**Kick-off memo: substation inspection robot**

Railway and grid operators want unstaffed outdoor switchyards checked several times a day: meters read, switch positions confirmed, hot joints found. Our buyers are integrators. They supply the monitoring system and the dock, and fit our robot into it. They need a wheeled battery robot that patrols by itself and aims a zoom camera and a thermal camera.

- Volume: 120 a year.
- Size: at most 600 mm wide, 650 mm long with the charging contacts drawn in, and 900 mm high in any camera position. Mass: at most 65 kg.
- Travel: 1 m/s on concrete lanes, 15° ramps, 50 mm ground clearance. It must turn round within a 1 m lane, also on a ramp.
- Endurance: 5 hours of patrol on a 24 V system.
- Environment: -25 to 50 °C, sun, rain and frost, IP55.
- Cameras: about 0.6 kg together. They look in any direction, from 25° below level to straight up, return to a stored view within 0.2°, and hold it when power is cut.
- Safety: an emergency stop to ISO 13850 that halts every motion, and a stop on touch at front and rear. One person can push a dead robot away.
- Service: one technician changes the battery with hand tools. Cameras and sensors stay fitted, so that nothing needs aligning again.
- Dock: its funnel, 112 × 60 mm over the rim, floats 15 mm each way. It takes a nose 84 × 32 mm, 12 mm deep, centred 204 mm above ground. Three flat contacts, 10 × 3 mm at 18 mm pitch, then enter by 29 mm. Away from the dock they stay behind the nose's face.
- Cost: at most €20,000 a robot, bought parts included, and €15,000 for all tooling.

We have our own machining, sheet-metal, welding and assembly shops. Regional suppliers offer casting, forging, moulding, extrusion, plastics forming, printing, gear cutting, coating and circuit boards.

The designer's answer:

**What the yard asks of the machine**

I plan for 62 kg, a weight of 608 N. Three load cases are to size the structure: turning on the spot on a 15° ramp, landing on one wheel with twice the weight (1,216 N), and a 3 g shock on everything mounted. Below I work out drives and axle bearings; tub wall and mast still need their sums. Heat matters as much as load, because the electronics sit in a closed box at 50 °C in the sun.

**Four fixed wheels instead of steering**

Steered front wheels lose on turning. At 30° of lock, even a short wheelbase of 300 mm takes the rear axle's middle round a circle of 2 × 300 / tan 30° = 1,040 mm, so the robot can't turn round in the lane in one sweep. Four fixed, driven wheels turn on the spot inside a circle of about 820 mm and leave a 364 mm body.

Skid steering costs torque, which sets the wheelbase. With a friction of 0.8 and a 300 mm wheelbase, scrub takes 608 × 0.8 × 0.15 = 73 N·m. Over the 468 mm track that is 78 N, or 9.8 N·m, a wheel. The ramp adds 157 N / 4 × 0.125 m = 4.9 N·m. The sum, 14.7 N·m as an average over the two wheels that drive uphill, lies only 2% under the drive's 15 N·m rating, on a guessed friction, so it settles nothing. A 400 mm wheelbase would need about 18 N·m.

Each wheel has a 24 V, 200 W servo motor with a 35:1 planetary reducer and a 0.5 N·m spring brake. The brakes give 17.5 N·m a wheel, or 560 N at the ground, against the 157 N of a 15° ramp. The tyres are pneumatic and are the only suspension.

**Keeping the wheel load off the reducer**

The 42CrMo4 axle runs in two 6005 bearings, 22 mm apart, in a turned 6061 housing that reaches into the wheel's dish. The wheel's middle lies 19 mm outside the outer bearing, so a 1,216 N landing puts 1,216 × 41 / 22 = 2.3 kN on it, against a static rating of about 6.5 kN. The reducer's keyed shaft slides into the hollow axle and carries torque, not the wheel's weight. At the 40 N·m peak the hub's key sees 4,000 N on about 2.5 × 10 mm, or 160 MPa, which 6061-T6 bears.

**One weather-tight tub, with a loose shell over it**

A tube frame with panels would need a seal at every joint. I use a tub of 3 mm 5052 sheet, laser cut, bent and welded, closed by a flat deck on a foam gasket. Nuts with closed ends keep the deck's screw holes shut. The outer shell then sheds rain and sun, carries the antennas and the stop button, and needs no seal.

The shell and turret cover are 3 mm ASA, vacuum formed over raised tools, with 3° of draft on the shell's walls. Injection moulds of this size would exceed the tooling budget, and hand-laid glass fibre takes hours of work on each robot. Front and rear panels give access to the control board and charging unit.

**Battery low, in the middle, and out through the floor**

In frost the robot draws up to an estimated 235 W, so 5 hours need 1,175 Wh. A 25.6 V, 50 Ah lithium iron phosphate pack would hold 1,280 Wh, and fall short after 9% loss of capacity. So I use 60 Ah, or 1,536 Wh, which leaves 23% for ageing and cold. At some 350 Wh a litre its cells fill 4.4 of the case's 8.2 litres, and by estimate it weighs 13.5 kg. It lies between the front and rear drives and stands on a hatch in the floor. Ten screws and four catches release hatch and pack together. Lifting it out from above would mean removing shell, turret and deck.

With screws alone, 14 kg would drop at the last one. So the catches, each on a screw of its own in the tub, reach 9 mm under the hatch's edge, and are turned aside only when a table carries the load.

**Air through the tub**

About 154 W is lost inside, and the sun adds 25 W; both are estimates. With clogged mats a fan moves some 53 m³/h, which carries 16 W/K, and the tub's skin gives about 4. That makes 179 / 20 = 9 K, or 59 °C inside. A sealed tub would run some 45 K above the air outside. So an 80 mm fan blows in through a filtered rain louvre at the rear, and the air leaves by two more in the side walls, behind the shell's skirts.

**A mast for scanner and head**

A 6 mm channel crosses the deck and is screwed through it into both tub lips. An 80 × 40 × 5 mm box column is welded to it. It carries the laser scanner in front and a 12 mm crown for the head on top, so the plastic covers carry neither. The head's leads rise inside the column. All ten leads that cross the deck share one gland.

**Pan and tilt that hold without a brake**

A planetary gear motor would need a brake on each axis. I use a 20 W motor, a 2:1 belt and a 60-tooth bronze wheel on a steel worm. The lead angle of 4.4° holds by friction when power is cut. The output is 0.064 × 2 × 60 × 0.47 = 3.6 N·m. A 25 m/s gust on one pod alone, tilted straight up, 375 Pa on about 0.018 m² at 114 mm, asks for 0.8 N·m. Both axes use the same worm-drive parts, which doubles the number made of each.

A selected shim sets 0.03 mm of backlash, which is 0.06° at the wheel. A 14-bit ring encoder reads each output in steps of 0.02°.

Pan turns endlessly through a capsule slip ring; a wound cable would need stops and unwinding moves. Tilt covers only 120°, so three torsion cables run along the hollow tilt shaft and twist by 60° each way.

The cameras sit in two pods on this shaft, one on each side. Their tubes are sawn from one extrusion and turned round for the other side. The head frame is milled from 6061. Its two identical covers are sand cast, because a die would take too much of the tooling budget. Gaskets are cut from sheet without tools.

**Docking contacts**

Three copper blades ride on a plastic carrier along a miniature rail. A push rod with a 30 mm stroke moves them through a rubber seal and an acetal nose. Drawn in, their tips lie 1 mm behind the nose's face; pushed out, they stand 29 mm proud.

**Stopping, and moving a dead robot**

One stop contact drops the wheel contactor, the drivers' enable lines and the brakes. The other drops the supply of pan, tilt, wiper, push rod and brakes. Safety edges at both ends block only their own direction, so the robot can back away. Between the tyres there is room for less than 396 mm of edge, and a post in line with a wheel would meet the tyre. So each edge spans all 540 mm, on a 15 mm bar that holds it 5 mm ahead of the tyres.

A key position that lifted the brakes by itself would let the robot roll away on a ramp. So the key only readies them, and a sprung hand switch lifts them straight from the pack while it is held down. It isn't among the model's parts yet, and must be added on a 1.5 m lead for the charge socket; with a flat pack, it passes on any 24 V source.

**Order of assembly and service**

The bumper edges go on the open tub first, then the axle units and drives, the electronics, the end panels, and the battery from below. Wheels, deck, mast, scanner and covers follow, then the head and pods. The louvres and their mats come last, from outside, as in service. Four screws and the plugs under the slip ring free the whole head.

**Check against the brief**

- Size: met. 540 mm wide, 616 mm long, and 780 mm high at the worst tilt.
- Mass: not shown yet. At 62 kg the estimate is only 3 kg under the limit; the parts must be added up, and the robot weighed.
- Clearance: met. 64 mm under the screws of the hatch's catches, before the tyres settle a few millimetres.
- Speed and turning: met, at 1.1 m/s and an 820 mm circle. A 15° ramp takes 4.9 of the 15 N·m a wheel.
- Turning on the ramp: to be tested. The downhill wheels carry more than the average and may pass their 15 N·m rating, though not the 40 N·m peak. Before release I must calculate each wheel's torque and the motors' heating.
- Endurance: to be tested. By estimate a new pack at full capacity lasts 6.5 hours in frost, and 5 hours after 23% loss of capacity. The pack's loss in the cold is still to be added.
- Temperature: to be tested. At 59 °C the pack is 1 K from its discharge limit, so the mats must be kept clean; if measured losses exceed the estimate, fan and louvres must grow. Charging stops at 55 °C, so the time to cool in the dock needs calculating.
- IP55: to be tested.
- View: met, with endless pan, 30° down and 90° up. Toward the rear at 25° down, antennas of 235 mm would reach up to the middle of the picture. At 90 mm their tips lie 232 mm below the tilt axis and at most 213 mm from the pan axis, so they stay 22° below the middle; the widest picture reaches some 20° below it. Short antennas have less gain, so their range in the yard is to be tested. The 0.2° repeatability and holding under vibration are to be tested.
- Emergency stop: to be tested. The stop circuit must also be shown to reach performance level c, the least that ISO 13850 allows.
- Stop on touch: not shown yet. Both edges span all 540 mm, and their faces stand 33 mm ahead of the tyres. At 0.2 m/s the robot covers the edge's 28 mm depth in 0.14 s; response time and stopping distance must be checked against its travel. The scanner and ultrasonic sensors also cover the front; in reverse only the 0.2 m/s limit helps.
- Pushing by one person: to be tested, as the reducers turn with the wheels. On a 15° ramp 157 N pulls the robot away, so the brakes lift only while the pusher holds down the hand switch, which must be added first.
- Battery change: missed with hand tools alone. Cameras and sensors stay fitted, but the pack leaves downward, so the 62 kg robot must first be raised on a lift or stand. Catches hold hatch and pack after the last screw, until a table carries them. Question to the buyer: may each yard keep a hand-cranked stand?
- Dock: met in its sizes, but the floating funnel passes the rear louvre by only 1 mm. A tolerance sum has to confirm that, or the louvre must be trimmed. Arriving within the 15 mm of float is to be tested. Below the funnel, the rear edge stands 25 mm past the nose's face. The contacts enter by 29 mm, so a flat wall behind the dock's socket clears the edge by 4 mm or more. Question to the buyer: does anything stand nearer below the funnel?
- Cost: not costed. Parts, labour and tooling must be priced before release. Formed covers, sand castings, cut gaskets and the shared worm drive serve it.

**A battery change that needs a stand**

The model that follows has no stand, and no way to change the pack with the robot on its wheels. If the buyer refuses a stand, such a way has to be worked out, and tub and hatch may change with it. That answer, the one on the space below the dock's funnel, and the sums still open above hold up its release.

design.py (build123d, millimetres) builds the pieces and their assembly, and ends with product, the parts list, where each made piece names the folder of its shop programs. Its other words: bodies: what moves as one, the first standing still; joins: how the copies of a body hold; joints: a tree, each at 0 in the pose drawn; stops: copies that meet at the end of a range; couples: gears, screws, belts and cables; rolls: how it runs on the floor; cables: drawn only; order: each copy with the way it comes from, and how far; show: about six seconds of the product at work; along: threaded on before the wire is fixed; yearly: how many are made in a year; spec: the ratings, loads, sizes and flows of such a product; drives: what moves each axis; tools: tool points with their payload. Part 1 of 5:

FILE: design.py
"""Substation inspection robot: four driven wheels, a laser scanner, and a pan-tilt head with a zoom camera and a thermal camera.

z is up, the robot faces -y, and the origin lies on the floor midway between the wheels.
"""
import math

from build123d import *


# ---------------------------------------------------------------- sizes: wheels and axles
TRACK, WHEELBASE = 468, 300
TYRE_D, TYRE_W = 250, 72
TREAD_BLOCKS, TREAD_DEPTH, TREAD_GAP, TREAD_SLANT = 44, 4, 4, 25
AXLE_Z = TYRE_D / 2
RIM_D, RIM_W, RIM_LIP_D, RIM_T, RIM_R = 152, 50, 176, 3, 6  # bead seat of a 6 inch tyre
RIM_BOLT_PCD, VALVE_D, VALVE_Z = 120, 8.5, 14
HUB_D, HUB_PILOT_D, HUB_PCD, HUB_BELL_D, HUB_BOSS_D = 106, 72, 90, 61, 36
HUB_FLANGE_T, HUB_PILOT_L, HUB_L = 12, 9, 19
REDUCER_SQUARE, REDUCER_PILOT_D, REDUCER_PCD, REDUCER_SHAFT_D = 60, 50, 70, 14  # output face of a 60 mm planetary reducer
REDUCER_SHAFT_L, DRIVE_L = 30, 160
HOUSING_D, HOUSING_L, HOUSING_FLANGE_D, HOUSING_FLANGE_T, HOUSING_SPIGOT_D = 58, 48, 90, 8, 56
AXLE_BEARING = (25, 47, 12)  # 6005
AXLE_BEARING_Z = (5, 27)  # from the tub's wall
AXLE_SEAL = (25, 40, 7)
AXLE_CLIP = (47, 49.5, 1.75)  # DIN 472: bore, groove, thickness
AXLE_COLLAR_D, AXLE_SEAT_D, AXLE_END, AXLE_THREAD = 31, 20, 88, 12
AXLE_WASHER = (13, 35, 5)  # DIN 6340
AXLE_KEY = (6, 16, 3.5)  # DIN 6885: width, length, depth in the shaft
AXLE_KEYWAY_END, AXLE_BORE_END = 22, 29
HOUSING_PLUG_D = 7  # way to the set screw that locks the axle to the drive's shaft
HOUSING_GROOVE = (79, 84.4, 1.5)  # for an O-ring of 2 mm cord, outside the screws: inner and outer diameter, depth

# ---------------------------------------------------------------- sizes: tub, panels and deck
SHEET, BEND_R = 3, 3
EDGE_BREAK = 0.3  # milled on the open cut edges of tub and hatch, which are too long to tumble
TUB_X, TUB_SIDE_Y, TUB_END_Y = 182, 230, 265
FLOOR_Z, TUB_TOP, LIP = 76, 290, 26
TUB_END_X = 148
GASKET_T, GASKET_GAP, SPACER_D = 3, 2, 10  # foam as cut, and as squeezed down to a spacer at each screw
DECK_Z = TUB_TOP + GASKET_GAP
DECK_TOP = DECK_Z + SHEET
LIP_INSET = 17  # screw line, from the wall's outside
SIDE_SCREWS_Y, END_SCREWS_X = (-195, -75, 195), (-75, 75)
PANEL_W, PANEL_H, PANEL_Z = 280, 132, 204
PANEL_SCREWS = (250, 108)  # at the corners, and midway along the top and the bottom
PANEL_WINDOW, PANEL_WINDOW_R = (256, 82), 5
SONAR_X, SONAR_Z, SONAR_D, SONAR_COLLAR = 110, 226, 18, 22
BUMPER_W, BUMPER_H, BUMPER_DEPTH, BUMPER_Z = 540, 30, 28, 108  # as wide as the robot over its tyres
BUMPER_BAR = (360, 15)  # it ends between the tyres, and holds the edge 5 ahead of them
BUMPER_SCREWS_X, BUMPER_LEAD_X, BUMPER_LEAD_D, BUMPER_RECESS = (-110, 0, 110), 55, 8, (16, 5)
SWITCH_AT, SOCKET_AT, FAN_AT = (112, 19), (112, -19), (-87, 0)  # on the rear panel, all 10 or more behind the bumper's face
BUTTON_D, SOCKET_D, SOCKET_NOSE_D = 22, 20, 18  # 22 mm panel operators of IEC 60947-5-1
BUTTON_COLLAR, SOCKET_COLLAR, SOCKET_COLLAR_H, SOCKET_NOSE_L = 29.5, 27, 4, 5
FAN, FAN_SCREWS, FAN_SINK, AIR_D = (80, 38), (71.5, 71.5), 0.8, 76  # 80 mm fan; it blows in at the rear
LOUVRE, OUTLET_Z = (90, 12), 228  # the air leaves by both side walls, behind the skirts
LOUVRE_SCREWS, LOUVRE_SINK = (77, 0, (0, -18)), (8, 3.5)  # undone from outside, below the skirt; louvre and mat then slide out between the tyres
MAT, MAT_R = (62, 76, 4), 14
AIR_SLOTS, AIR_SLOT_W, AIR_SLOT_PITCH = (60, 74, 74, 74, 60), 10, 12.5  # their bars back the mat, and keep fingers from the fan
TOW_X, TOW_LUG, TOW_EYE, TOW_EYE_Y = 100, (50, 18), (30, 8), 273  # two lugs under the rear bumper take a strap's hooks
WHEEL_Z = TRACK / 2 - TUB_X  # the wheel's middle, from the tub's wall
HUB_Z = WHEEL_Z - RIM_T  # the face that the rim bolts to

# ---------------------------------------------------------------- sizes: what the tub holds
BATTERY, BATTERY_PLUG = (300, 190, 145), (-128, 79, 193)  # its plugs lie within its outline
HATCH, HATCH_R, HATCH_WINDOW, HATCH_SCREWS, HATCH_MID_X = (352, 242), 8, (306, 196), (328, 218), 55  # the battery stands on this hatch, and is lowered out with it
HATCH_TOP = FLOOR_Z - GASKET_GAP
CATCH, CATCH_SPACER, CATCH_PIVOTS = (30, 16), 6, (220, 268)  # four catches carry hatch and battery once the hatch's screws are out
DRAINS, DRAIN_D, DRAIN_PITCH = (0, 188), 8, 1  # at the tub's lowest place, before and behind the battery
FLOOR_TOP = FLOOR_Z + SHEET
THIN, THIN_R = 2, 2  # sheet of the inner brackets
PAD, PAD_T, PAD_GAP, BATTERY_PLAY = 120, 10, 7, 1
STRAP_W, STRAP_FOOT_Y, STRAP_TAB_W, STRAP_TAB_H = 200, 118, 80, 25
STRAP_STUDS, STRAP_FOOT_W, STRAP_ARCH, STUD_L = (170, HATCH_SCREWS[1]), 30, 12, 15
STRAP_TOP = HATCH_TOP + BATTERY[2] + PAD_GAP + THIN
BUFFER, BUFFERS = 15, (170, 150)
TRAY_W, TRAY_FRONT, TRAY_REAR, TRAY_LIP, APRON = 270, -180, 95, 14, (190, 84)
TRAY_Z = STRAP_TOP + BUFFER
TRAY_TOP = TRAY_Z + THIN
COMPUTER, COMPUTER_AT, COMPUTER_SCREWS = (170, 110, 36), (-40, 0), (150, 90)
NETWORK, NETWORK_AT, NETWORK_SCREWS = (60, 50, 24), (92, 16), (44, 0)
RADIO, RADIO_AT, RADIO_SCREWS = (80, 56, 24), (80, -130), (60, 0)
IMU, IMU_AT, IMU_SCREWS = (36, 36, 18), (84, -35), (24, 0)
RJ45, RJ45_Z, COMPUTER_PORT, NETWORK_PORTS, RADIO_PORT = (13, 27, 11), 12, 70, (-22.5, -7.5, 7.5, 22.5), 31  # booted RJ45 plugs, as they stand out of the rear faces
BOARD_T = 1.6
CONTROL_BOARD, CONTROL_Z, CONTROL_SCREWS, STANDOFF_H = (180, 80), 200, (170, 62), 8
CONTROL_POSTS = [(-4, 25), (20, -23)]  # two more screws, behind the middle of each row of plugs
CONTROL_PLUGS = {name: (x, y) for y, row in (
    (33, {"pilot": -71, "scanner": -58, "head": -41, "supply": -27, "rear bumper": -15.6, "push rod": -3, "stop": 11, "computer": 25, "hub": 38, "inertial": 51, "fan": 63, "head motors": 73}),
    (-33, {"battery": -68, "right sonar": -50, "drivers": -30, "bridge": -13, "contactor": 5, "front bumper": 20, "left sonar": 36, "release": 52, "front brakes": 64.4, "rear brakes": 75.3}))
    for name, x in row.items()}
DRIVER, DRIVER_Y, DRIVER_Z, DRIVER_SCREWS = (120, 90, 32), -160, 228, (100, 70)
CONTACTOR_AT, FUSE_AT, BRANCH_FUSE_AT, CHARGE_FUSE_AT, FLOOR_UNIT_SCREWS = (0, -215), (-100, -215), (100, -215), (-100, 215), (54, 0)

# ---------------------------------------------------------------- sizes: charging plug, from the rear panel's inside at the blades' height
# The dock's socket reaches over the bumper to the bush, and floats 15 each way in a funnel that takes the bush's chamfered outline; the blades then enter it by 29.
# The funnel is 112 x 60 over its rim, so it comes 71 to either side of the bush's middle at most. Nothing in that reach stands as far out as the bush's face.
CHARGE_X, CHARGE_STROKE, CHARGE_BED_Z, CHARGE_BED_L, CHARGE_BED_W = -30, 30, -22, 160, 90
CHARGE_FLANGE_TOP, CHARGE_WINDOW, CHARGE_SCREWS = 20, (52, 12), (68, 16)
BLADE, BLADE_X, BLADE_HOLE, BLADE_PRESS = (10, 76, 3), (-18, 0, 18), 13, 0.2
BLADE_TAPER, BLADE_BEVEL, BLADE_BEVEL_ANGLE = 6, 1, 12  # the tip leads in across both width and thickness
BUSH, BUSH_R, BUSH_SLOT, BUSH_CHAMFER, BUSH_SINK = (84, 32, 12), 6, (BLADE[0] + 4, BLADE[2] + 1), 3, (8, 4)
BUSH_RELIEF = (16, 8, 2)  # room for the seal's lip to fold
CARRIER, CARRIER_GROOVE, CARRIER_SINK, CARRIER_SINK_D, ROD_THREAD_DEPTH = (60, 36, 12), BLADE[0] + 0.3, 3.5, 6.5, 8
CARRIER_Y = -SHEET - CHARGE_STROKE - CARRIER[1] / 2
BLADE_Y = SHEET + BUSH[2] - BLADE[1]  # its inner end
RAIL, RAIL_Y, RAIL_SCREWS, CARRIAGE_SCREWS = (9, 60, 6.5), -36, (0, 40), (15, 10)  # MGN9 miniature rail
PUSHER, PUSHER_SCREWS = (18, 90, 24), (0, 64)
PUSHER_Y = CARRIER_Y - CARRIER[1] / 2 - PUSHER[1] / 2

# ---------------------------------------------------------------- sizes: shell
SHELL_T, SHELL_R, SHELL_DRAFT = 3, 7, 3
SHELL_X, SHELL_Y = 218, 276
WING_Z, BROW_Z, BROW_X = 327, 309, 172
PLINTH_Z, PLINTH_X, PLINTH_FOOT_X, PLINTH_Y = 353, 115, 129, -30
HOOD_TOP_X, HOOD_TOP_Y = 91, -133
FLARE_X, FLARE_Z, FLARE_RISE = 230, 284, 15
HEM_Z, SKIRT_Z, SKIRT_Y, ARCH_Y = 272, 220, 45, 100
FORM_Z = 212  # the forming tool's base
OPENING_R, OPENING_Y, ANTENNA_HOLE_D = 79, 128, 12.5
STOP_Y = 215  # the stop button stands on the plinth behind the turret, between two posts
SHELL_SCREWS = [(s * x, y) for x, y in ((89, 8), (89, 148), (35, STOP_Y)) for s in (-1, 1)]
POST_D, LARGE_WASHER = 15, (5.3, 15, 1.2)
POST_H = PLINTH_Z - SHELL_T - DECK_TOP
RESTS, REST_D, REST_H = (336, 300, (0, 15)), 20, WING_Z - SHELL_T - DECK_TOP  # rubber rests under the wings
ANTENNA_X, ANTENNA_Y, ANTENNA_D, ANTENNA_H = 80, 245, 13, 90  # low enough to stay out of the cameras' picture

# ---------------------------------------------------------------- sizes: turret and scanner
PAN_Y, TURRET_Z, TURRET_TOP, TURRET_T, TURRET_R = 55, PLINTH_Z + 1.5, 569, 3, 16
TURRET_FORM_Z, TURRET_EDGE_R, NOSE_EDGE_R, NOSE_BLEND_R = 342, 6, 10, 4
TURRET_ROWS = [(TURRET_FORM_Z, 214, -51, 172), (412, 188, -19, 147), (490, 174, -9, 134), (TURRET_TOP, 164, -3, 126)]  # z, width, front, back
TURRET_LEANS = (34, 22, 0, 0)  # how far the wall leans at each row, which widens its level section
NOSE_ROWS = [(TURRET_FORM_Z, 176, -122, 16), (412, 168, -115, 30)]  # z, width, front, corner radius
TOWER_WINDOW, TOWER_WINDOW_TOP, TOWER_WINDOW_R = 142, 529, 11  # cut-out round the scanner's upper body
CAP_R, CAP_Z, CAP_TOP, CAP_GLUE = 82, 521, 541, 0.2
MIC_Z, MIC_D, GRILLE_Z, GRILLE_SLOTS, GRILLE_PITCH, GRILLE_SLOT = 367, 9.7, 394, 6, 5, (10, 3)
SPEAKER, SPEAKER_Z = (40, 20, 4), 392
SCANNER_Y, SCANNER_R, SCANNER_BACK, SCANNER_Z, SCANNER_TOP = -25, 76, 55, 341, 526
WINDOW_Z, WINDOW_TOP, WINDOW_R, WINDOW_TOP_R = 436, 520, 70, 77.5
SCANNER_UPPER_W, SCANNER_SCREWS = 132, (50, 80)
SCANNER_PLUG, SCANNER_PLUG_X, SCANNER_PLUG_Z = (15, 53), 56, 372  # M12 sockets with straight plugs, one on each side of the column
FOOT, FOOT_Y, FOOT_T, FOOT_R, FOOT_SCREWS = (354, 116, 27), 80, 6, 8, (2 * (TUB_X - LIP_INSET), 60)
COLUMN, COLUMN_WALL, COLUMN_R, COLUMN_Y = (80, 40), 5, 6, 87
COLUMN_HOLE_D, COLUMN_HOLE_Z, COLUMN_NOTCH, COLUMN_DRAIN = 26, 336, (30, 50), (14, 12)
GLAND_Y, GLAND_D, GLAND_H, GLAND_HEX, GLAND_SEAL = 165, 32, 31, 36, (26, 12)  # M32 x 1.5 of EN 62444, under the closed part of the plinth
DECK_WAYS = {"scanner": (-8, 1, 4), "scanner data": (8, 1, 4), "head": (-5.5, -5, 4), "head data": (0, -7.5, 4), "head motors": (5.5, -5, 4), "stop": (0, 7.5, 3),
             "left antenna": (5, 6.5, 2.5), "right antenna": (-5, 6.5, 2.5), "microphone": (-2, 0, 1.5), "speaker": (2, 0, 1.5)}  # x, y and diameter of each cable in the gland
CROWN, CROWN_T = (146, 104), 12
CROWN_TOP, BASE_Z = TURRET_TOP - TURRET_T, TURRET_TOP + GASKET_GAP
COLUMN_Z = DECK_TOP + FOOT_T
COLUMN_L = CROWN_TOP - CROWN_T - COLUMN_Z
BRACKET_X, BRACKET_Z, BRACKET_H, BRACKET_L = COLUMN[0] / 2 + SHEET + 0.1, 440, 110, 45
COVER_SCREWS, COVER_SLEEVE_D, COVER_SPOT = (128, 70), 6, (10, 0.5)

# ---------------------------------------------------------------- sizes: pan joint
BASE, BASE_T, BASE_R, BASE_SCREWS = 110, 8, 14, (88, 88)
BASE_GASKET, BASE_SLEEVE, TURRET_HOLE_D = 104, (6.4, 10, BASE_Z - CROWN_TOP), 70  # the base stands on four sleeves, and squeezes a gasket onto the cover
NECK_D, NECK_Z = 82, 580
NECK_SPIGOT_D, NECK_PCD = 61, 70
NECK_RELIEF = 1.5  # the shoulder is stepped down where the cast head covers overhang it
NECK_SCREWS = [(sx * NECK_PCD / 2 * math.cos(math.radians(30)), sy * NECK_PCD / 4) for sx in (-1, 1) for sy in (-1, 1)]
PAN_BEARING, PAN_SEAL, PAN_CLIP = (35, 55, 10), (40, 55, 7), (55, 58, 2)  # 6907, lip seal, DIN 472
PAN_GROOVE_W, PAN_SPACER_D = PAN_CLIP[2] + 0.15, 41
PAN_BEARING_Z, BASE_BORE = (588, 600), PAN_SEAL[0] + 0.04
SPINDLE_FLANGE_D, SPINDLE_FLANGE_T, SPINDLE_PCD, SPINDLE_TOP = 66, 6, 54, 636
SLIP_RING, SLIP_FLANGE, SLIP_PCD, SLIP_ROTOR = (22, 40), (44, 2.5), 35, (7.8, 9)  # 22 mm capsule slip ring
SLIP_THREAD_DEPTH, SLEEVE, BRIDGE_Z, BRIDGE_SCREWS_Z = 4.5, (8, 10, 36), 638, (618, 628)
SHAFT_D, SHAFT_BORE, RING_SEAT_D = 25, 16, 30  # of spindle and tilt shaft
HEAD_KEY = (4, 8, 2)  # DIN 6885 keys of spindle and tilt shaft, shorter than their hubs: width, length, and depth in the hollow shaft

# ---------------------------------------------------------------- sizes: head
HEAD_W, HEAD_Z, HEAD_TOP, HEAD_R = 124, 598, 726, 6
TILT_Z = 675
FRAME_Y, SEAM, COVER_DEPTH, COVER_TOP_R, COVER_LOW_R = 36, 1, 30, 28, 10
SEAM_GASKET_T = 1.2
COVER_T, COVER_DRAFT, COVER_BOSS_D, COVER_SEAT, COVER_SINK_D = 4, 1.5, 11, 11, 6
COVER_RELIEF, COVER_RELIEF_R = (58.5, 60.5, 16), 4.5  # milled into the mouth, 1.5 clear of all that it covers: to the sides, down, and deep
FRAME_WALL, FRAME_FLOOR, FRAME_ROOF = 14, 12, 5
ROOF_HOLE_D, ROOF_CAP_D, ROOF_SEAT_D = 46, 53.6, 54  # way for the spindle nut's socket, shut by a flush cap
HEAD_H, HEAD_MID = HEAD_TOP - HEAD_Z, (HEAD_TOP + HEAD_Z) / 2
HEAD_SCREWS = (HEAD_W - 16, HEAD_H - 16)
FRAME_IN = HEAD_W / 2 - FRAME_WALL
HEAD_BOARD, HEAD_BOARD_Z, HEAD_BOARD_SCREWS = (114, 38), 700, [(-52.5, -5), (52.5, -5)]
HEAD_BOARD_NOTCH = (45.5, 9)  # 3 clear of the cover's cast bosses
HEAD_PLUGS = {name: (x, -14) for name, x in {"pan motor": 42, "tilt motor": 33, "thermal pod": 24, "camera pod": 8.5, "tilt encoder": -8, "supply": -24.5, "pan encoder": -41}.items()}
TILT_BEARING, TILT_SEAL = (25, 42, 9), (25, 35, 4)  # 6905 and lip seal
CARTRIDGE_D, CARTRIDGE_FLANGE_D, CARTRIDGE_FLANGE_T, CARTRIDGE_PCD = 48, 64, 4, 56
CARTRIDGE_RECESS_D = CARTRIDGE_FLANGE_D + 0.4
TILT_DOWN, TILT_UP, OVERRUN = 30, 90, 3
STOP_R, STOP_PIN, STOP_DEPTH = 22, (4, 8), 2.5
TILT_SHAFT_END, TILT_MIDDLE_D = 76, 33
CABLE_WINDOW = (40, 1)  # half of the shaft is cut away, so that it turns clear of the leads that stand in it: length, and depth past the axis
TIES, TIE_SLOT, POD_LEAD_D = [((-22.5, 10), -35), ((-10, 22), 0)], (3.2, 2.8), 3.4  # where the pods' leads are tied to the sleeve bridge, and their heading

# ---------------------------------------------------------------- sizes: worm drive, alike for pan and tilt
MODULE, TEETH, WHEEL_FACE, WORM_PD, PRESSURE_ANGLE, BACKLASH = 1, 60, 10, 13, 20, 0.03
LEAD_ANGLE = math.asin(MODULE / WORM_PD)
LEAD = math.pi * MODULE / math.cos(LEAD_ANGLE)
WHEEL_PD = TEETH * MODULE / math.cos(LEAD_ANGLE)
CENTRES = (WHEEL_PD + WORM_PD) / 2
WHEEL_D, WHEEL_RIM, WHEEL_HUB_D, THROAT_D, THROAT_R = WHEEL_PD + 3 * MODULE, 7, 46, WHEEL_PD + 2 * MODULE, 8  # the throat wraps the worm
WORM_L, WORM_NECK_D, WORM_END, WORM_END_D = 18, 10.4, 45, 6
WORM_BEARING, WORM_SPAN = (8, 16, 5), 40  # 688
WHEEL_OFFSET, FOOT_LINE = 13, 17  # from the wheel's middle to the wall, and to the screws on the frame's face
PAN_WHEEL_Z = HEAD_Z + FRAME_FLOOR + WHEEL_OFFSET
TILT_WHEEL_X = FRAME_IN - WHEEL_OFFSET
PLATE_U = WORM_SPAN / 2 + WORM_BEARING[2]
BLOCK_BACK, BLOCK_EAR, BLOCK_HALF, BLOCK_FOOT, BLOCK_END = 12, 11, 11.5, 20, 3
# Each worm is run in with its wheel. The shim under its block is then picked for the backlash, 0.06 degrees, and the one behind its bearing for no end play.
MESH_SHIM, END_SHIM = (48, 7, 0.5), (13, 15.9, 0.3)
BLOCK_SCREWS, BLOCK_SHOULDER_D, PLATE_SCREWS, PLATE_THREAD_DEPTH = (40, 0), 12.5, (15, 17), 6
BELT_PITCH, BELT_TEETH, BELT_W, MOTOR_TEETH, WORM_TEETH = 2, 61, 6, 16, 32  # GT2
BELT_CENTRES, PULLEY_U, PULLEY_HUB, PULLEY_L = 36.65, 30, 6, 15
MOTOR_D, MOTOR_L, MOTOR_SHAFT_D, MOTOR_PILOT_D, MOTOR_SCREWS = 36, 50, 5, 12, (25, 0)
RING_D, RING_HUB_D, RING_L, READER_SCREWS = 46, 40, 8, (32, 0)  # the ring passes a cartridge's bore on its shaft

# ---------------------------------------------------------------- sizes: pods
POD_X, POD_W, POD_H, POD_CHAMFER, POD_L = 114, 84, 92, 22, 144
POD_WALL, POD_THICK, POD_BOSS_D, POD_SCREWS = 3, 6, 9, (56, 62)
FACE_T, REAR_T, LENS_D = 10, 6, 44
PANE_D, PANE_T, PANE_SEAT, PANE_PROUD = 52, 4, 6.6, 0.1  # the glass stands just above the powder coat
HEATER_T, HEATER_LEAD_X, HEATER_NOTCH = 1, 24, 5  # a heating ring is clamped on the back of each pane
BREATHER_D, BREATHER_PITCH, BREATHER_HEX = 16, 1.5, 22  # each pod breathes through a cartridge of silica gel, which is changed from outside
LAMP_D, LAMPS = 12, [(-15, 33), (15, 33)]
WIPER_AT, WIPER_L, WIPER_PARK = (0, -36.5), 56, 28
WIPER_SWEEP, WIPER_T, WIPER_LIFT, WIPER_NOSE_D, WIPER_NOSE_PITCH, WIPER_SHAFT_D = 100, 5, 2, 8, 0.75, 3
WIPER_HUB_R, WIPER_HUB_L, WIPER_SCREW_X, WIPER_BLADE_L = 5, 11, 7, 42
LEAF_W, LEAF_T, LEAF_KNEE, LEAF_REACH = 6, 0.3, 12, 22  # the arm is a leaf spring
LEAF_ANGLE, LEAF_FREE = 4, 5  # its knee as it sits, and how much further it is bent: 1.9 mm at the blade, which gives 1 N
PARK_PIN, PARK_PIN_X, PARK_SEAT = (2, 10), 8, (2.05, 5)  # the wiper finds its zero against this pin
POD_FLANGE_D, POD_FLANGE_T = 54, 9
POD_SPIGOT_D, POD_PCD = 33, 40
HOOD_W, HOOD_TOP, HOOD_LOW, HOOD_L, HOOD_T, HOOD_CHAMFER, HOOD_RAKE = 98, 53.5, -14, 180, 1.5, 27, 16
HOOD_SCREWS, HOOD_NOTCH, HOOD_RIB, HOOD_THREAD_DEPTH = (0, 100), 60, 10, 6
SLED_W, SLED_L, SLED_Z, SLED_SCREWS, CAMERA_SCREWS, CAMERA_Y = 42, 80, -28, (57, 22), (28, 34), 52

# ---------------------------------------------------------------- sizes: screws and holes
PITCH = {2: 0.4, 3: 0.5, 4: 0.7, 5: 0.8, 6: 1, 8: 1.25, 12: 1.75}
CLEAR = {2: 2.4, 3: 3.4, 4: 4.5, 5: 5.5, 6: 6.6, 8: 9}
CLINCH = {3: (4.2,), 4: (5.4, 7.9, 2), 5: (6.4, 9.6, 9.5, 7)}  # hole; for nuts, body and height; for the blind nut, its thread too
FLUSH_NUT_D = 7.4  # hole of an M4 self-clinching nut that lies flush with both faces of the sheet
SEALING_WASHER = {4: (4.5, 7, 1), 5: (5.7, 9, 1)}  # bonded seals
LEAD_IN, SUNK_HEAD = 0.5, 2.24  # chamfer; ISO 10642 head over thread diameter
RING_PRESS, CLINCH_PRESS, SEAL_PRESS, LEAD_PRESS = 0.006, 0.05, 0.15, 0.8  # interference of bearing journals, clinch fasteners, lip seals and grommets
UP, DOWN = (Align.CENTER, Align.CENTER, Align.MIN), (Align.CENTER, Align.CENTER, Align.MAX)


# ================================================================ sketch helpers
def grid(dx, dy, about=(0, 0)):
    """The corners of a rectangle, or the ends of a line if one side is 0."""
    return [(about[0] + x, about[1] + y) for x in sorted({-dx / 2, dx / 2}) for y in sorted({-dy / 2, dy / 2})]


def polar(r, degrees):
    return r * math.cos(math.radians(degrees)), r * math.sin(math.radians(degrees))


def circle_of(pcd, count=4, start=45):
    return [polar(pcd / 2, start + 360 * k / count) for k in range(count)]


def both_sides(half):
    """A closed outline from its right half, listed from the bottom up."""
    return [*half, *[(-p[0], *p[1:]) for p in reversed(half)]]


def rounded(corners):
    """The face inside corners (x, y) or (x, y, radius)."""
    points, ends = [Vector(c[0], c[1]) for c in corners], []
    for k, p in enumerate(points):
        a, b = (points[k - 1] - p).normalized(), (points[(k + 1) % len(points)] - p).normalized()
        r, half = corners[k][2] if len(corners[k]) > 2 else 0, math.radians(a.get_angle(b)) / 2
        ends.append((p + a * (r / math.tan(half)), p + (a + b).normalized() * (r / math.sin(half) - r), p + b * (r / math.tan(half))) if r else (p, p, p))
    edges = []
    for before, (start, middle, end) in zip([ends[-1], *ends], ends):
        if (start - before[2]).length > 1e-6:
            edges.append(Edge.make_line(before[2], start))
        if start != end:
            edges.append(Edge.make_three_point_arc(start, middle, end))
    face = Face(Wire(edges))
    return face if face.normal_at().Z > 0 else -face


def bent(line, t, r):
    """The section of sheet t thick that lies to the left of line, with inner bend radius r."""
    points, near, far = [Vector(*p) for p in line], [], []
    for k, p in enumerate(points):
        a = (p - points[k - 1] if k else points[1] - p).normalized()
        b = (points[k + 1] - p).normalized() if k < len(points) - 1 else a
        turn, q = a.cross(b).Z, p + Vector(0, 0, 1).cross(a + b) * (t / (1 + a.dot(b)))
        near.append((p.X, p.Y, 0 if abs(turn) < 1e-6 else r + t * (turn > 0)))
        far.append((q.X, q.Y, 0 if abs(turn) < 1e-6 else r + t * (turn < 0)))
    return rounded(near + far[::-1])


def turned(outside, inside=None):
    """The half section of a turned piece from its outer and inner profile, both as (diameter, z) with z rising."""
    inside = inside or [(0, outside[0][1]), (0, outside[-1][1])]
    return Plane.XZ * rounded([(d / 2, z) for d, z in [*outside, *reversed(inside)]])


def drill_depth(d, depth):
    return depth + 3 * PITCH[d]


def tapped_hole(d, depth):
    """A blind thread at each present location, with its drilled run-out."""
    Cylinder(d / 2, depth, align=DOWN, mode=Mode.SUBTRACT)
    Cylinder((d - PITCH[d]) / 2, drill_depth(d, depth), align=DOWN, mode=Mode.SUBTRACT)


def sunk_hole(d, depth):
    """The clearance hole of an ISO 10642 screw at each present location."""
    CounterSinkHole(CLEAR[d] / 2, SUNK_HEAD * d / 2, depth, 90)


def at(origin, z, x=None):
    """A place from its origin and the way of its z axis."""
    return Location(Plane(origin, x or ((0, 1, 0) if z[0] else (1, 0, 0)), z))


def on(place, points, z=0, flip=False):
    """Places at points on a face of a place; flipped, they look the other way."""
    return [place * Pos(x, y, z) * Rot(180 * flip, 0, 0) for x, y in points]


# ================================================================ places
WORLD, TURNED = Location(), Rot(0, 0, 180)
AXLES = [at((sx * TUB_X, sy * WHEELBASE / 2, AXLE_Z), (sx, 0, 0), (0, 0, 1)) for sx in (-1, 1) for sy in (-1, 1)]
WALLS = [at((sx * TUB_X, DRIVER_Y, DRIVER_Z), (sx, 0, 0), (0, sx, 0)) for sx in (-1, 1)]
ENDS = [turn * at((0, -TUB_END_Y, 0), (0, -1, 0)) for turn in (WORLD, TURNED)]
FRONT, REAR = PANELS = [end * Pos(0, PANEL_Z, GASKET_GAP) for end in ENDS]
OUTLETS = [at((sx * TUB_X, 0, OUTLET_Z), (sx, 0, 0), (0, sx, 0)) for sx in (-1, 1)]
PANEL_HOLES = grid(*PANEL_SCREWS) + grid(0, PANEL_SCREWS[1])
HATCH_HOLES = grid(*HATCH_SCREWS) + grid(HATCH_SCREWS[0], 0) + grid(2 * HATCH_MID_X, HATCH_SCREWS[1])
CATCH_HOLES = grid(*CATCH_PIVOTS)
CHARGER, BUSH_SEAT = Pos(CHARGE_X, TUB_END_Y + GASKET_GAP, PANEL_Z), REAR * Pos(-CHARGE_X, 0)
PAN = Pos(0, PAN_Y, 0)
HEAD_FACES = [PAN * turn * at((0, -FRAME_Y, HEAD_MID), (0, -1, 0)) for turn in (WORLD, TURNED)]
HEAD_SIDES = [PAN * at((sx * HEAD_W / 2, 0, TILT_Z), (sx, 0, 0), (0, 0, 1)) for sx in (-1, 1)]
TILT = PAN * at((0, 0, TILT_Z), (1, 0, 0), (0, 0, 1))
# In a worm drive x runs along the worm, y from the wheel to the worm, and z along the wheel's axis.
WORM_DRIVES = [PAN * Pos(0, 0, PAN_WHEEL_Z), PAN * at((TILT_WHEEL_X, 0, TILT_Z), (-1, 0, 0), (0, 0, -1))]
ENCODERS = [WORM_DRIVES[0] * TURNED, PAN * at((-TILT_WHEEL_X, 0, TILT_Z), (1, 0, 0), (0, 0, 1))]
WORMS = [drive * at((0, CENTRES, 0), (1, 0, 0), (0, 1, 0)) for drive in WORM_DRIVES]
MOTORS = [worm * Pos(0, BELT_CENTRES, 0) for worm in WORMS]
BLOCK_SEATS = [drive * at((0, FRAME_Y, -FOOT_LINE), (0, 1, 0)) for drive in WORM_DRIVES]
READER_SEATS = [encoder * at((0, FRAME_Y, -FOOT_LINE), (0, 1, 0)) for encoder in ENCODERS]
BRIDGE_SCREWS = [(-FRAME_IN - 4, z - HEAD_MID) for z in BRIDGE_SCREWS_Z]
TIE_SEATS = [Pos(*point) * Rot(0, 0, heading) for point, heading in TIES]  # on the sleeve bridge
HEAD_BOARD_SEAT = HEAD_FACES[1] * Pos(0, HEAD_BOARD_Z - HEAD_MID, 0)
PODS = [PAN * Pos(sx * POD_X, 0, TILT_Z) for sx in (-1, 1)]
TUBES = [PODS[0] * TURNED, PODS[1]]
CAMERA_FACE, THERMAL_FACE = FACES = [pod * at((0, -POD_L / 2 - SEAM, 0), (0, -1, 0)) for pod in PODS]
REARS = [pod * TURNED * at((0, -POD_L / 2 - SEAM, 0), (0, -1, 0)) for pod in PODS]
FLANGES = [side * Pos(0, 0, POD_X - POD_W / 2 - POD_FLANGE_T - HEAD_W / 2) for side in HEAD_SIDES]
WIPER = CAMERA_FACE * Pos(*WIPER_AT) * Rot(0, 0, WIPER_PARK)
WIPER_TOP = FACE_T + WIPER_LIFT + WIPER_T
SADDLE = Pos(LEAF_KNEE, 0) * Rot(0, LEAF_ANGLE, 0) * Pos(LEAF_REACH, 0)  # from the hub's top to where the leaf holds the blade
PARK = Pos(*WIPER_AT) * Rot(0, 0, WIPER_PARK) * Pos(PARK_PIN_X, -WIPER_HUB_R - PARK_PIN[0] / 2, FACE_T)  # on the camera's face
SIDE_SCREWS = [(sx * (TUB_X - LIP_INSET), y) for sx in (-1, 1) for y in SIDE_SCREWS_Y]
END_SCREWS = [(x, sy * (TUB_END_Y - LIP_INSET)) for sy in (-1, 1) for x in END_SCREWS_X]
SIDE_HOLES = sorted(SIDE_SCREWS + grid(*FOOT_SCREWS, (0, FOOT_Y)))
DECK_SCREWS, DECK_HOLES = SIDE_SCREWS + END_SCREWS, SIDE_HOLES + END_SCREWS
FLOOR_SCREWS = [point for unit in (CONTACTOR_AT, FUSE_AT, BRANCH_FUSE_AT, CHARGE_FUSE_AT) for point in grid(*FLOOR_UNIT_SCREWS, unit)]
CONTROL_SEAT = at((0, TRAY_FRONT + THIN, CONTROL_Z), (0, -1, 0))
CONTROL_HOLES = grid(*CONTROL_SCREWS) + CONTROL_POSTS
UNIT_SCREWS = grid(*COMPUTER_SCREWS, COMPUTER_AT) + grid(*NETWORK_SCREWS, NETWORK_AT) + grid(*RADIO_SCREWS, RADIO_AT) + grid(*IMU_SCREWS, IMU_AT)
BED_SCREWS = grid(*RAIL_SCREWS, (0, RAIL_Y)) + grid(*PUSHER_SCREWS, (0, PUSHER_Y))


# ================================================================ tub, panels and deck
def tub_plan(inset=0):
    """The tub's outline from above, with its corners cut off."""
    step = inset * math.tan(math.pi / 8)
    x, y, end_x, side_y = TUB_X - inset, TUB_END_Y - inset, TUB_END_X - step, TUB_END_Y - TUB_X + TUB_END_X - step
    return rounded(both_sides([(end_x, -y, 6), (x, -side_y, 6), (x, side_y, 6), (end_x, y, 6)]))


def air_way():
    """The slots behind a louvre, and the holes of its nuts."""
    with BuildSketch() as openings:
        for k, length in enumerate(AIR_SLOTS):
            with Locations(((k - (len(AIR_SLOTS) - 1) / 2) * AIR_SLOT_PITCH, 0)):
                SlotOverall(length, AIR_SLOT_W, rotation=90)
        with Locations(grid(*LOUVRE_SCREWS)):
            Circle(FLUSH_NUT_D / 2)
    return openings.sketch


def make_tub():
    height, tongue = TUB_TOP - FLOOR_Z, TUB_X - SHEET - BEND_R - 2
    wall = [(TUB_X, 0), (TUB_X, height), (TUB_X - LIP, height)]
    with BuildPart() as tub:
        extrude(Plane.XZ * bent([(-x, z) for x, z in reversed(wall)] + wall, SHEET, BEND_R), TUB_SIDE_Y, both=True)
        corner = TUB_END_Y + TUB_END_X - tongue
        extrude(rounded(both_sides([(TUB_END_X, -TUB_END_Y), (tongue, -corner), (tongue, corner), (TUB_END_X, TUB_END_Y)])), SHEET)
        with Locations([Pos(0, 0, -FLOOR_Z) * axle for axle in AXLES]):
            Hole(HOUSING_SPIGOT_D / 2 + 0.15, SHEET)
            with Locations(circle_of(REDUCER_PCD)):
                Hole(CLEAR[5] / 2, SHEET)
        with Locations([Pos(0, 0, -FLOOR_Z) * wall for wall in WALLS]), Locations(grid(*DRIVER_SCREWS)):
            Hole(CLEAR[4] / 2, SHEET)
        for outlet in OUTLETS:
            extrude(Pos(0, 0, -FLOOR_Z) * outlet * air_way(), -SHEET, mode=Mode.SUBTRACT)
        with BuildSketch():
            with Locations(grid(2 * TOW_X, 0, (0, TUB_END_Y))):
                RectangleRounded(TOW_LUG[0], 2 * TOW_LUG[1], 8)
            with Locations(grid(2 * TOW_X, 0, (0, TOW_EYE_Y))):
                SlotOverall(*TOW_EYE, mode=Mode.SUBTRACT)
        extrude(amount=SHEET)
        with BuildSketch():
            RectangleRounded(*HATCH_WINDOW, 5)
        extrude(amount=SHEET, mode=Mode.SUBTRACT)
        with Locations((0, 0, SHEET)):
            with Locations(HATCH_HOLES + CATCH_HOLES):
                Hole(CLINCH[5][0] / 2, SHEET)
            with Locations(grid(*STRAP_STUDS)):
                Hole(2.5, SHEET)
            with Locations(FLOOR_SCREWS):
                Hole(CLEAR[4] / 2, SHEET)
        with Locations(on(WORLD, SIDE_HOLES, height)):
            Hole(CLINCH[5][0] / 2, SHEET)
    return tub.part


def make_tub_end():
    """Drawn as the front end, with its origin at the middle of its lower outer edge."""
    height, lip_w = TUB_TOP - FLOOR_TOP, 2 * TUB_END_X - 20
    wing = TUB_END_Y - TUB_SIDE_Y - SHEET * math.sqrt(0.5)
    with BuildPart() as end:
        extrude(bent([(-TUB_END_X - wing, wing), (-TUB_END_X, 0), (TUB_END_X, 0), (TUB_END_X + wing, wing)], SHEET, BEND_R), height)
        with Locations((0, 0, height)):
            Box(lip_w + 2 * SHEET, 4 * SHEET, 2 * SHEET + BEND_R, align=DOWN, mode=Mode.SUBTRACT)  # bend relief
        extrude(Plane.YZ * bent([(LIP, height), (0, height), (0, height - 4 * SHEET)], SHEET, BEND_R), lip_w / 2, both=True)
        with BuildSketch(Plane.XZ):
            with Locations((0, PANEL_Z - FLOOR_TOP)):
                RectangleRounded(*PANEL_WINDOW, PANEL_WINDOW_R)
                with Locations(PANEL_HOLES):
                    Circle(CLINCH[5][0] / 2)
            with Locations([(x, BUMPER_Z - FLOOR_TOP) for x in BUMPER_SCREWS_X]):
                Circle(CLEAR[5] / 2)
            with Locations((BUMPER_LEAD_X, BUMPER_Z - FLOOR_TOP)):
                Circle(BUMPER_LEAD_D / 2)
        extrude(amount=-SHEET, mode=Mode.SUBTRACT)
        with Locations([(x, LIP_INSET, height) for x in END_SCREWS_X]):
            Hole(CLINCH[5][0] / 2, SHEET)
    return end.part


def make_panel_gasket():
    with BuildPart() as gasket:
        with BuildSketch():
            RectangleRounded(PANEL_W, PANEL_H, 8)
            RectangleRounded(*PANEL_WINDOW, PANEL_WINDOW_R, mode=Mode.SUBTRACT)
            with Locations(PANEL_HOLES):
                Circle(SPACER_D / 2, mode=Mode.SUBTRACT)
        extrude(amount=GASKET_T)
    return gasket.part


def make_front_panel():
    with BuildPart() as panel:
        with BuildSketch():
            RectangleRounded(PANEL_W, PANEL_H, 8)
            with Locations(PANEL_HOLES):
                Circle(CLEAR[5] / 2, mode=Mode.SUBTRACT)
            with Locations(grid(2 * SONAR_X, 0, (0, SONAR_Z - PANEL_Z))):
                Circle(SONAR_D / 2 + 0.2, mode=Mode.SUBTRACT)
        extrude(amount=SHEET)
    return panel.part


def make_rear_panel():
    with BuildPart() as panel:
        with BuildSketch():
            RectangleRounded(PANEL_W, PANEL_H, 8)
            with Locations((-CHARGE_X, 0)):
                RectangleRounded(*CHARGE_WINDOW, 3, mode=Mode.SUBTRACT)
            add(Pos(*FAN_AT) * air_way(), mode=Mode.SUBTRACT)
            for points, d in ((PANEL_HOLES, CLEAR[5]), (grid(*CHARGE_SCREWS, (-CHARGE_X, 0)), CLEAR[4]), (grid(*FAN_SCREWS, FAN_AT), FLUSH_NUT_D), ([SWITCH_AT], BUTTON_D + 0.3), ([SOCKET_AT], SOCKET_D + 0.3)):
                with Locations(points):
                    Circle(d / 2, mode=Mode.SUBTRACT)
        extrude(amount=SHEET)
    return panel.part


def make_hatch():
    with BuildPart() as hatch:
        with BuildSketch():
            RectangleRounded(*HATCH, HATCH_R)
            with Locations(HATCH_HOLES):
                Circle(CLEAR[5] / 2, mode=Mode.SUBTRACT)
            with Locations(grid(*DRAINS)):
                Circle(DRAIN_D / 2, mode=Mode.SUBTRACT)
        extrude(amount=SHEET)
    return hatch.part


def make_hatch_catch():
    """It turns about its screw at the origin, and reaches under the hatch toward +y."""
    with BuildPart() as catch:
        with BuildSketch():
            with Locations((0, (CATCH[0] - CATCH[1]) / 2)):
                SlotOverall(*CATCH, rotation=90)
            Circle(CLEAR[5] / 2, mode=Mode.SUBTRACT)
        extrude(amount=SHEET)
    return catch.part


def make_bumper_bar():
    """Between the tub's end and a bumper edge."""
    with BuildPart() as bar:
        with BuildSketch():
            Rectangle(BUMPER_BAR[0], BUMPER_H)
            with Locations([(x, 0) for x in BUMPER_SCREWS_X]):
                Circle(CLEAR[5] / 2, mode=Mode.SUBTRACT)
            with Locations((BUMPER_LEAD_X, 0)):
                Circle(BUMPER_RECESS[0] / 2, mode=Mode.SUBTRACT)
        extrude(amount=BUMPER_BAR[1])
    return bar.part


def make_hatch_gasket():
    with BuildPart() as gasket:
        with BuildSketch():
            RectangleRounded(*HATCH, HATCH_R)
            RectangleRounded(*HATCH_WINDOW, 5, mode=Mode.SUBTRACT)
            with Locations(HATCH_HOLES):
                Circle(SPACER_D / 2, mode=Mode.SUBTRACT)
        extrude(amount=GASKET_T)
    return gasket.part


def make_deck_gasket():
    with BuildPart() as gasket:
        with BuildSketch():
            add(tub_plan())
            add(tub_plan(LIP), mode=Mode.SUBTRACT)
            with Locations(DECK_HOLES):
                Circle(SPACER_D / 2, mode=Mode.SUBTRACT)
        extrude(amount=GASKET_T)
    return gasket.part


def make_deck():
    with BuildPart() as deck:
        with BuildSketch():
            add(tub_plan())
            for points, d in ((DECK_HOLES, CLEAR[6]), (SHELL_SCREWS, CLINCH[5][0]), ([(0, GLAND_Y)], GLAND_D + 0.3)):
                with Locations(points):
                    Circle(d / 2, mode=Mode.SUBTRACT)
        extrude(amount=SHEET)
    return deck.part


def make_battery_strap():
    height, leg, tab = STRAP_TOP - FLOOR_TOP, BATTERY[1] / 2 + BATTERY_PLAY, BATTERY[0] / 2 + BATTERY_PLAY
    side = [(leg, height - THIN), (leg, 0), (STRAP_FOOT_Y, 0)]
    with BuildPart() as strap:
        extrude(Plane.YZ * bent([(-y, z) for y, z in reversed(side)] + side, THIN, THIN_R), STRAP_W / 2, both=True)
        extrude(Plane.XZ * bent([(-tab, height - STRAP_TAB_H), (-tab, height - THIN), (tab, height - THIN), (tab, height - STRAP_TAB_H)], THIN, THIN_R), STRAP_TAB_W / 2, both=True)
        Box(STRAP_W - 2 * STRAP_FOOT_W, 2 * STRAP_FOOT_Y, STRAP_ARCH, align=UP, mode=Mode.SUBTRACT)  # arch over the hatch's nuts
        with Locations([(x, y, THIN) for x, y in grid(*STRAP_STUDS)]):
            Hole(CLEAR[6] / 2, THIN)
        with Locations([(x, y, height) for x, y in grid(*BUFFERS)]):
            Hole(CLEAR[4] / 2, THIN)
    return strap.part


def make_battery_pad():
    with BuildPart() as pad:
        with BuildSketch():
            RectangleRounded(PAD, PAD, 10)
        extrude(amount=PAD_T)
    return pad.part


def make_tray():
    """Its apron holds the control board behind the front panel."""
    x, low, edge = TRAY_W / 2 - THIN, THIN - TRAY_LIP, TRAY_FRONT + 10
    with BuildPart() as tray:
        extrude(Plane.XZ.offset(-TRAY_REAR) * bent([(-x, low), (-x, 0), (x, 0), (x, low)], THIN, THIN_R), TRAY_REAR - edge)
        extrude(Plane.YZ * bent([(TRAY_FRONT + THIN, THIN - APRON[1]), (TRAY_FRONT + THIN, 0), (edge, 0)], THIN, THIN_R), APRON[0] / 2, both=True)
        with Locations(on(WORLD, grid(*BUFFERS) + UNIT_SCREWS, THIN)):
            Hole(CLEAR[4] / 2, THIN)
        with Locations(on(Pos(0, 0, -TRAY_Z) * CONTROL_SEAT, CONTROL_HOLES, THIN)):
            Hole(CLINCH[3][0] / 2, THIN)
    return tray.part


def make_control_board():
    with BuildPart() as board:
        with BuildSketch():
            RectangleRounded(*CONTROL_BOARD, 3)
            with Locations(CONTROL_HOLES):
                Circle(1.6, mode=Mode.SUBTRACT)
        extrude(amount=BOARD_T)
    return board.part


# ================================================================ charging plug
def make_charger_bracket():
    with BuildPart() as bracket:
        extrude(Plane.YZ * bent([(-CHARGE_BED_L, CHARGE_BED_Z - SHEET), (0, CHARGE_BED_Z - SHEET), (0, CHARGE_FLANGE_TOP)], SHEET, BEND_R), CHARGE_BED_W / 2, both=True)
        with BuildSketch(Plane.XZ):
            RectangleRounded(*CHARGE_WINDOW, 3)
            with Locations(grid(*CHARGE_SCREWS)):
                Circle(CLINCH[4][0] / 2)
        extrude(amount=SHEET, mode=Mode.SUBTRACT)
        with Locations([(x, y, CHARGE_BED_Z) for x, y in BED_SCREWS]):
            Hole(CLEAR[3] / 2, SHEET)
    return bracket.part


def make_blade_bush():
    with BuildPart() as bush:
        with BuildSketch():
            RectangleRounded(*BUSH[:2], BUSH_R)
            with Locations([(x, 0) for x in BLADE_X]):
                SlotOverall(*BUSH_SLOT, mode=Mode.SUBTRACT)
        extrude(amount=BUSH[2])
        chamfer(bush.faces().sort_by(Axis.Z)[-1].outer_wire().edges(), BUSH_CHAMFER)
        with Locations(on(WORLD, grid(*CHARGE_SCREWS), BUSH[2])):
            CounterBoreHole(CLEAR[4] / 2, BUSH_SINK[0] / 2, BUSH_SINK[1])
        with BuildSketch(), Locations([(x, 0) for x in BLADE_X]):
            SlotOverall(*BUSH_RELIEF[:2])
        extrude(amount=BUSH_RELIEF[2], mode=Mode.SUBTRACT)
    return bush.part


def make_blade_seal():
    """Clamped under the bush; it wipes the blades."""
    with BuildPart() as seal:
        with BuildSketch():
            RectangleRounded(*BUSH[:2], BUSH_R)
            with Locations([(x, 0) for x in BLADE_X]):
                Rectangle(BLADE[0] - BLADE_PRESS, BLADE[2] - BLADE_PRESS, mode=Mode.SUBTRACT)
            with Locations(grid(*CHARGE_SCREWS)):
                Circle(CLEAR[4] / 2, mode=Mode.SUBTRACT)
        extrude(amount=SEAM_GASKET_T)
    return seal.part


def make_blade_carrier():
    """Its top lies at z = 0; a groove keeps each blade straight."""
    with BuildPart() as carrier:
        Box(*CARRIER, align=DOWN)
        with Locations([(x, 0) for x in BLADE_X]):
            Box(CARRIER_GROOVE, CARRIER[1], BLADE[2] / 2, align=DOWN, mode=Mode.SUBTRACT)
            with Locations((0, BLADE_Y + BLADE_HOLE - CARRIER_Y)):
                Hole(1.5)
        with Locations(grid(*CARRIAGE_SCREWS)):
            CounterBoreHole(CLEAR[3] / 2, CARRIER_SINK_D / 2, CARRIER_SINK)
        with Locations(at((0, -CARRIER[1] / 2, -CARRIER[2] / 2), (0, -1, 0))):
            tapped_hole(4, ROD_THREAD_DEPTH)
    return carrier.part


def blade_blank():
    half, length = BLADE[0] / 2, BLADE[1]
    with BuildPart() as blank:
        with BuildSketch():
            add(rounded(both_sides([(half, 0, 1), (half, length - BLADE_TAPER), (2, length, 1)])))
            with Locations((0, BLADE_HOLE)):
                Circle(CLEAR[3] / 2, mode=Mode.SUBTRACT)
        extrude(amount=BLADE[2])
    return blank.part


def make_blade():
    length, run = BLADE[1], BLADE_BEVEL / math.tan(math.radians(BLADE_BEVEL_ANGLE))
    with BuildPart() as blade:
        add(blade_blank())
        for face, edge in ((0, BLADE_BEVEL), (BLADE[2], BLADE[2] - BLADE_BEVEL)):
            extrude(Plane.YZ * rounded([(length - run, face), (length, face), (length, edge)]), BLADE[0], both=True, mode=Mode.SUBTRACT)
    return blade.part

# ================================================================ axles and wheels
def shaft_step(d_from, d_to, z):
    """A shoulder of a shaft's profile, with a lead-in on its outer edge."""
    if d_to > d_from:
        return [(d_from, z), (d_to - 2 * LEAD_IN, z), (d_to, z + LEAD_IN)]
    return [(d_from, z - LEAD_IN), (d_from - 2 * LEAD_IN, z), (d_to, z)]


def cylinder_profile(d, z0, z1):
    return [(d - 2 * LEAD_IN, z0), (d, z0 + LEAD_IN), (d, z1 - LEAD_IN), (d - 2 * LEAD_IN, z1)]


def bore_profile(d, z0, z1):
    return [(d + 2 * LEAD_IN, z0), (d, z0 + LEAD_IN), (d, z1 - LEAD_IN), (d + 2 * LEAD_IN, z1)]


HOUSING_SHOULDER = AXLE_BEARING_Z[1] + AXLE_BEARING[2]
HOUSING_OUT = [(HOUSING_SPIGOT_D - 1, 0.5 - SHEET), (HOUSING_SPIGOT_D, 1 - SHEET), *shaft_step(HOUSING_SPIGOT_D, HOUSING_FLANGE_D, 0),
               *shaft_step(HOUSING_FLANGE_D, HOUSING_D, HOUSING_FLANGE_T), *cylinder_profile(HOUSING_D, 0, HOUSING_L)[2:]]
HOUSING_IN = [(REDUCER_PILOT_D + 1, 0.5 - SHEET), (REDUCER_PILOT_D, 1 - SHEET), (REDUCER_PILOT_D, 0.5), (AXLE_BEARING[1] + 1, 0.5), (AXLE_BEARING[1], 1),
              (AXLE_BEARING[1], HOUSING_SHOULDER), (AXLE_SEAL[1], HOUSING_SHOULDER), *bore_profile(AXLE_SEAL[1], 0, HOUSING_L)[2:]]
AXLE_GROOVE_W = AXLE_CLIP[2] + 0.1


def make_axle_housing():
    inner, outer, depth = HOUSING_GROOVE
    with BuildPart() as housing:
        revolve(turned(HOUSING_OUT, HOUSING_IN), Axis.Z)
        with Locations((0, 0, AXLE_BEARING_Z[0])):
            Cylinder(AXLE_CLIP[1] / 2, AXLE_GROOVE_W, align=DOWN, mode=Mode.SUBTRACT)
        with BuildSketch():
            Circle(outer / 2)
            Circle(inner / 2, mode=Mode.SUBTRACT)
        extrude(amount=depth, mode=Mode.SUBTRACT)
        with Locations(circle_of(REDUCER_PCD)):
            Hole(CLEAR[5] / 2)
        with Locations(at((0, 0, AXLE_KEYWAY_END), (1, 0, 0))):
            Cylinder(HOUSING_PLUG_D / 2, HOUSING_D, align=UP, mode=Mode.SUBTRACT)
    return housing.part


AXLE_SEAT_END, AXLE_RELIEF = HUB_Z + HUB_L - 1, (9.4, 3.5)  # thread relief: diameter, width
AXLE_JOURNAL = AXLE_BEARING[0] + RING_PRESS
AXLE_OUT = [*cylinder_profile(AXLE_JOURNAL, 1, 0)[:2], *shaft_step(AXLE_JOURNAL, AXLE_COLLAR_D, AXLE_BEARING_Z[0] + AXLE_BEARING[2]),
            *shaft_step(AXLE_COLLAR_D, AXLE_JOURNAL, AXLE_BEARING_Z[1]), *shaft_step(AXLE_JOURNAL, AXLE_SEAT_D - 0.02, HUB_Z),
            *shaft_step(AXLE_SEAT_D - 0.02, AXLE_THREAD, AXLE_SEAT_END), (AXLE_THREAD, AXLE_END - 1.2), (AXLE_THREAD - 2.4, AXLE_END)]
AXLE_KEY_Z = (HUB_Z + AXLE_SEAT_END) / 2


def key_slot(shaft_d, key, z):
    """Mills the slot of a parallel key into the +x side of a shaft along z."""
    extrude(Plane((shaft_d / 2 - key[2], 0, z), (0, 0, 1), (1, 0, 0)) * rounded([(x, y, key[0] / 2) for x, y in both_sides([(key[1] / 2, -key[0] / 2), (key[1] / 2, key[0] / 2)])]), key[0], mode=Mode.SUBTRACT)


def keyway_top(bore, key):
    return bore / 2 + key[0] - key[2] + 0.3


def keyway(bore, key, z0, z1):
    """Broaches a keyway into the +x side of a bore along z."""
    with Locations((0, 0, z0)):
        Box(keyway_top(bore, key), key[0], z1 - z0, align=(Align.MIN, Align.CENTER, Align.MIN), mode=Mode.SUBTRACT)


REDUCER_KEY, AXLE_SET_SCREW = (5, 16, 3), (6, 8)
AXLE_IN = [*bore_profile(REDUCER_SHAFT_D, AXLE_OUT[0][1], 0)[:2], (REDUCER_SHAFT_D, AXLE_BORE_END)]


def make_axle():
    with BuildPart() as axle:
        revolve(turned(AXLE_OUT, [*AXLE_IN, (0, AXLE_BORE_END), (0, AXLE_END)]), Axis.Z)
        revolve(turned([(AXLE_THREAD, AXLE_SEAT_END), (AXLE_THREAD, AXLE_SEAT_END + AXLE_RELIEF[1])], [(AXLE_RELIEF[0], AXLE_SEAT_END), (AXLE_RELIEF[0], AXLE_SEAT_END + AXLE_RELIEF[1])]), Axis.Z, mode=Mode.SUBTRACT)
        key_slot(AXLE_SEAT_D, AXLE_KEY, AXLE_KEY_Z)
        keyway(REDUCER_SHAFT_D, REDUCER_KEY, 0, AXLE_KEYWAY_END)
        with Locations(at((0, 0, AXLE_KEYWAY_END), (1, 0, 0))):
            Cylinder(AXLE_SET_SCREW[0] / 2, AXLE_COLLAR_D, align=UP, mode=Mode.SUBTRACT)  # thread of the set screw; the broach runs out in it
    return axle.part


HUB_OUT = [*cylinder_profile(HUB_D, -HUB_FLANGE_T, 0), *shaft_step(HUB_PILOT_D, HUB_BOSS_D, HUB_PILOT_L), *cylinder_profile(HUB_BOSS_D, 0, HUB_L)[2:]]
HUB_OUT.insert(4, (HUB_PILOT_D, 0))
HUB_IN = [*bore_profile(HUB_BELL_D, -HUB_FLANGE_T, 0)[:2], (HUB_BELL_D, 0), *bore_profile(AXLE_SEAT_D, 0, HUB_L)]


def make_hub():
    with BuildPart() as hub:
        revolve(turned(HUB_OUT, HUB_IN), Axis.Z)
        keyway(AXLE_SEAT_D, AXLE_KEY, 0, HUB_L)
        with Locations(circle_of(HUB_PCD)):
            Hole(4)
    return hub.part


RIM_LINE = [(HUB_PILOT_D / 2 + 0.15, 0), (RIM_D / 2, 0), (RIM_D / 2, RIM_W / 2), (RIM_LIP_D / 2, RIM_W / 2)]


def make_rim_half():
    with BuildPart() as rim:
        revolve(Plane.XZ * bent(RIM_LINE, RIM_T, RIM_R), Axis.Z)
        with Locations(circle_of(HUB_PCD)):
            Hole(CLEAR[8] / 2)
        with Locations(circle_of(RIM_BOLT_PCD)):
            Hole(CLEAR[6] / 2)
        with Locations(at((RIM_D / 2, 0, VALVE_Z), (1, 0, 0))):
            Hole(VALVE_D / 2, 2 * RIM_T)
    return rim.part
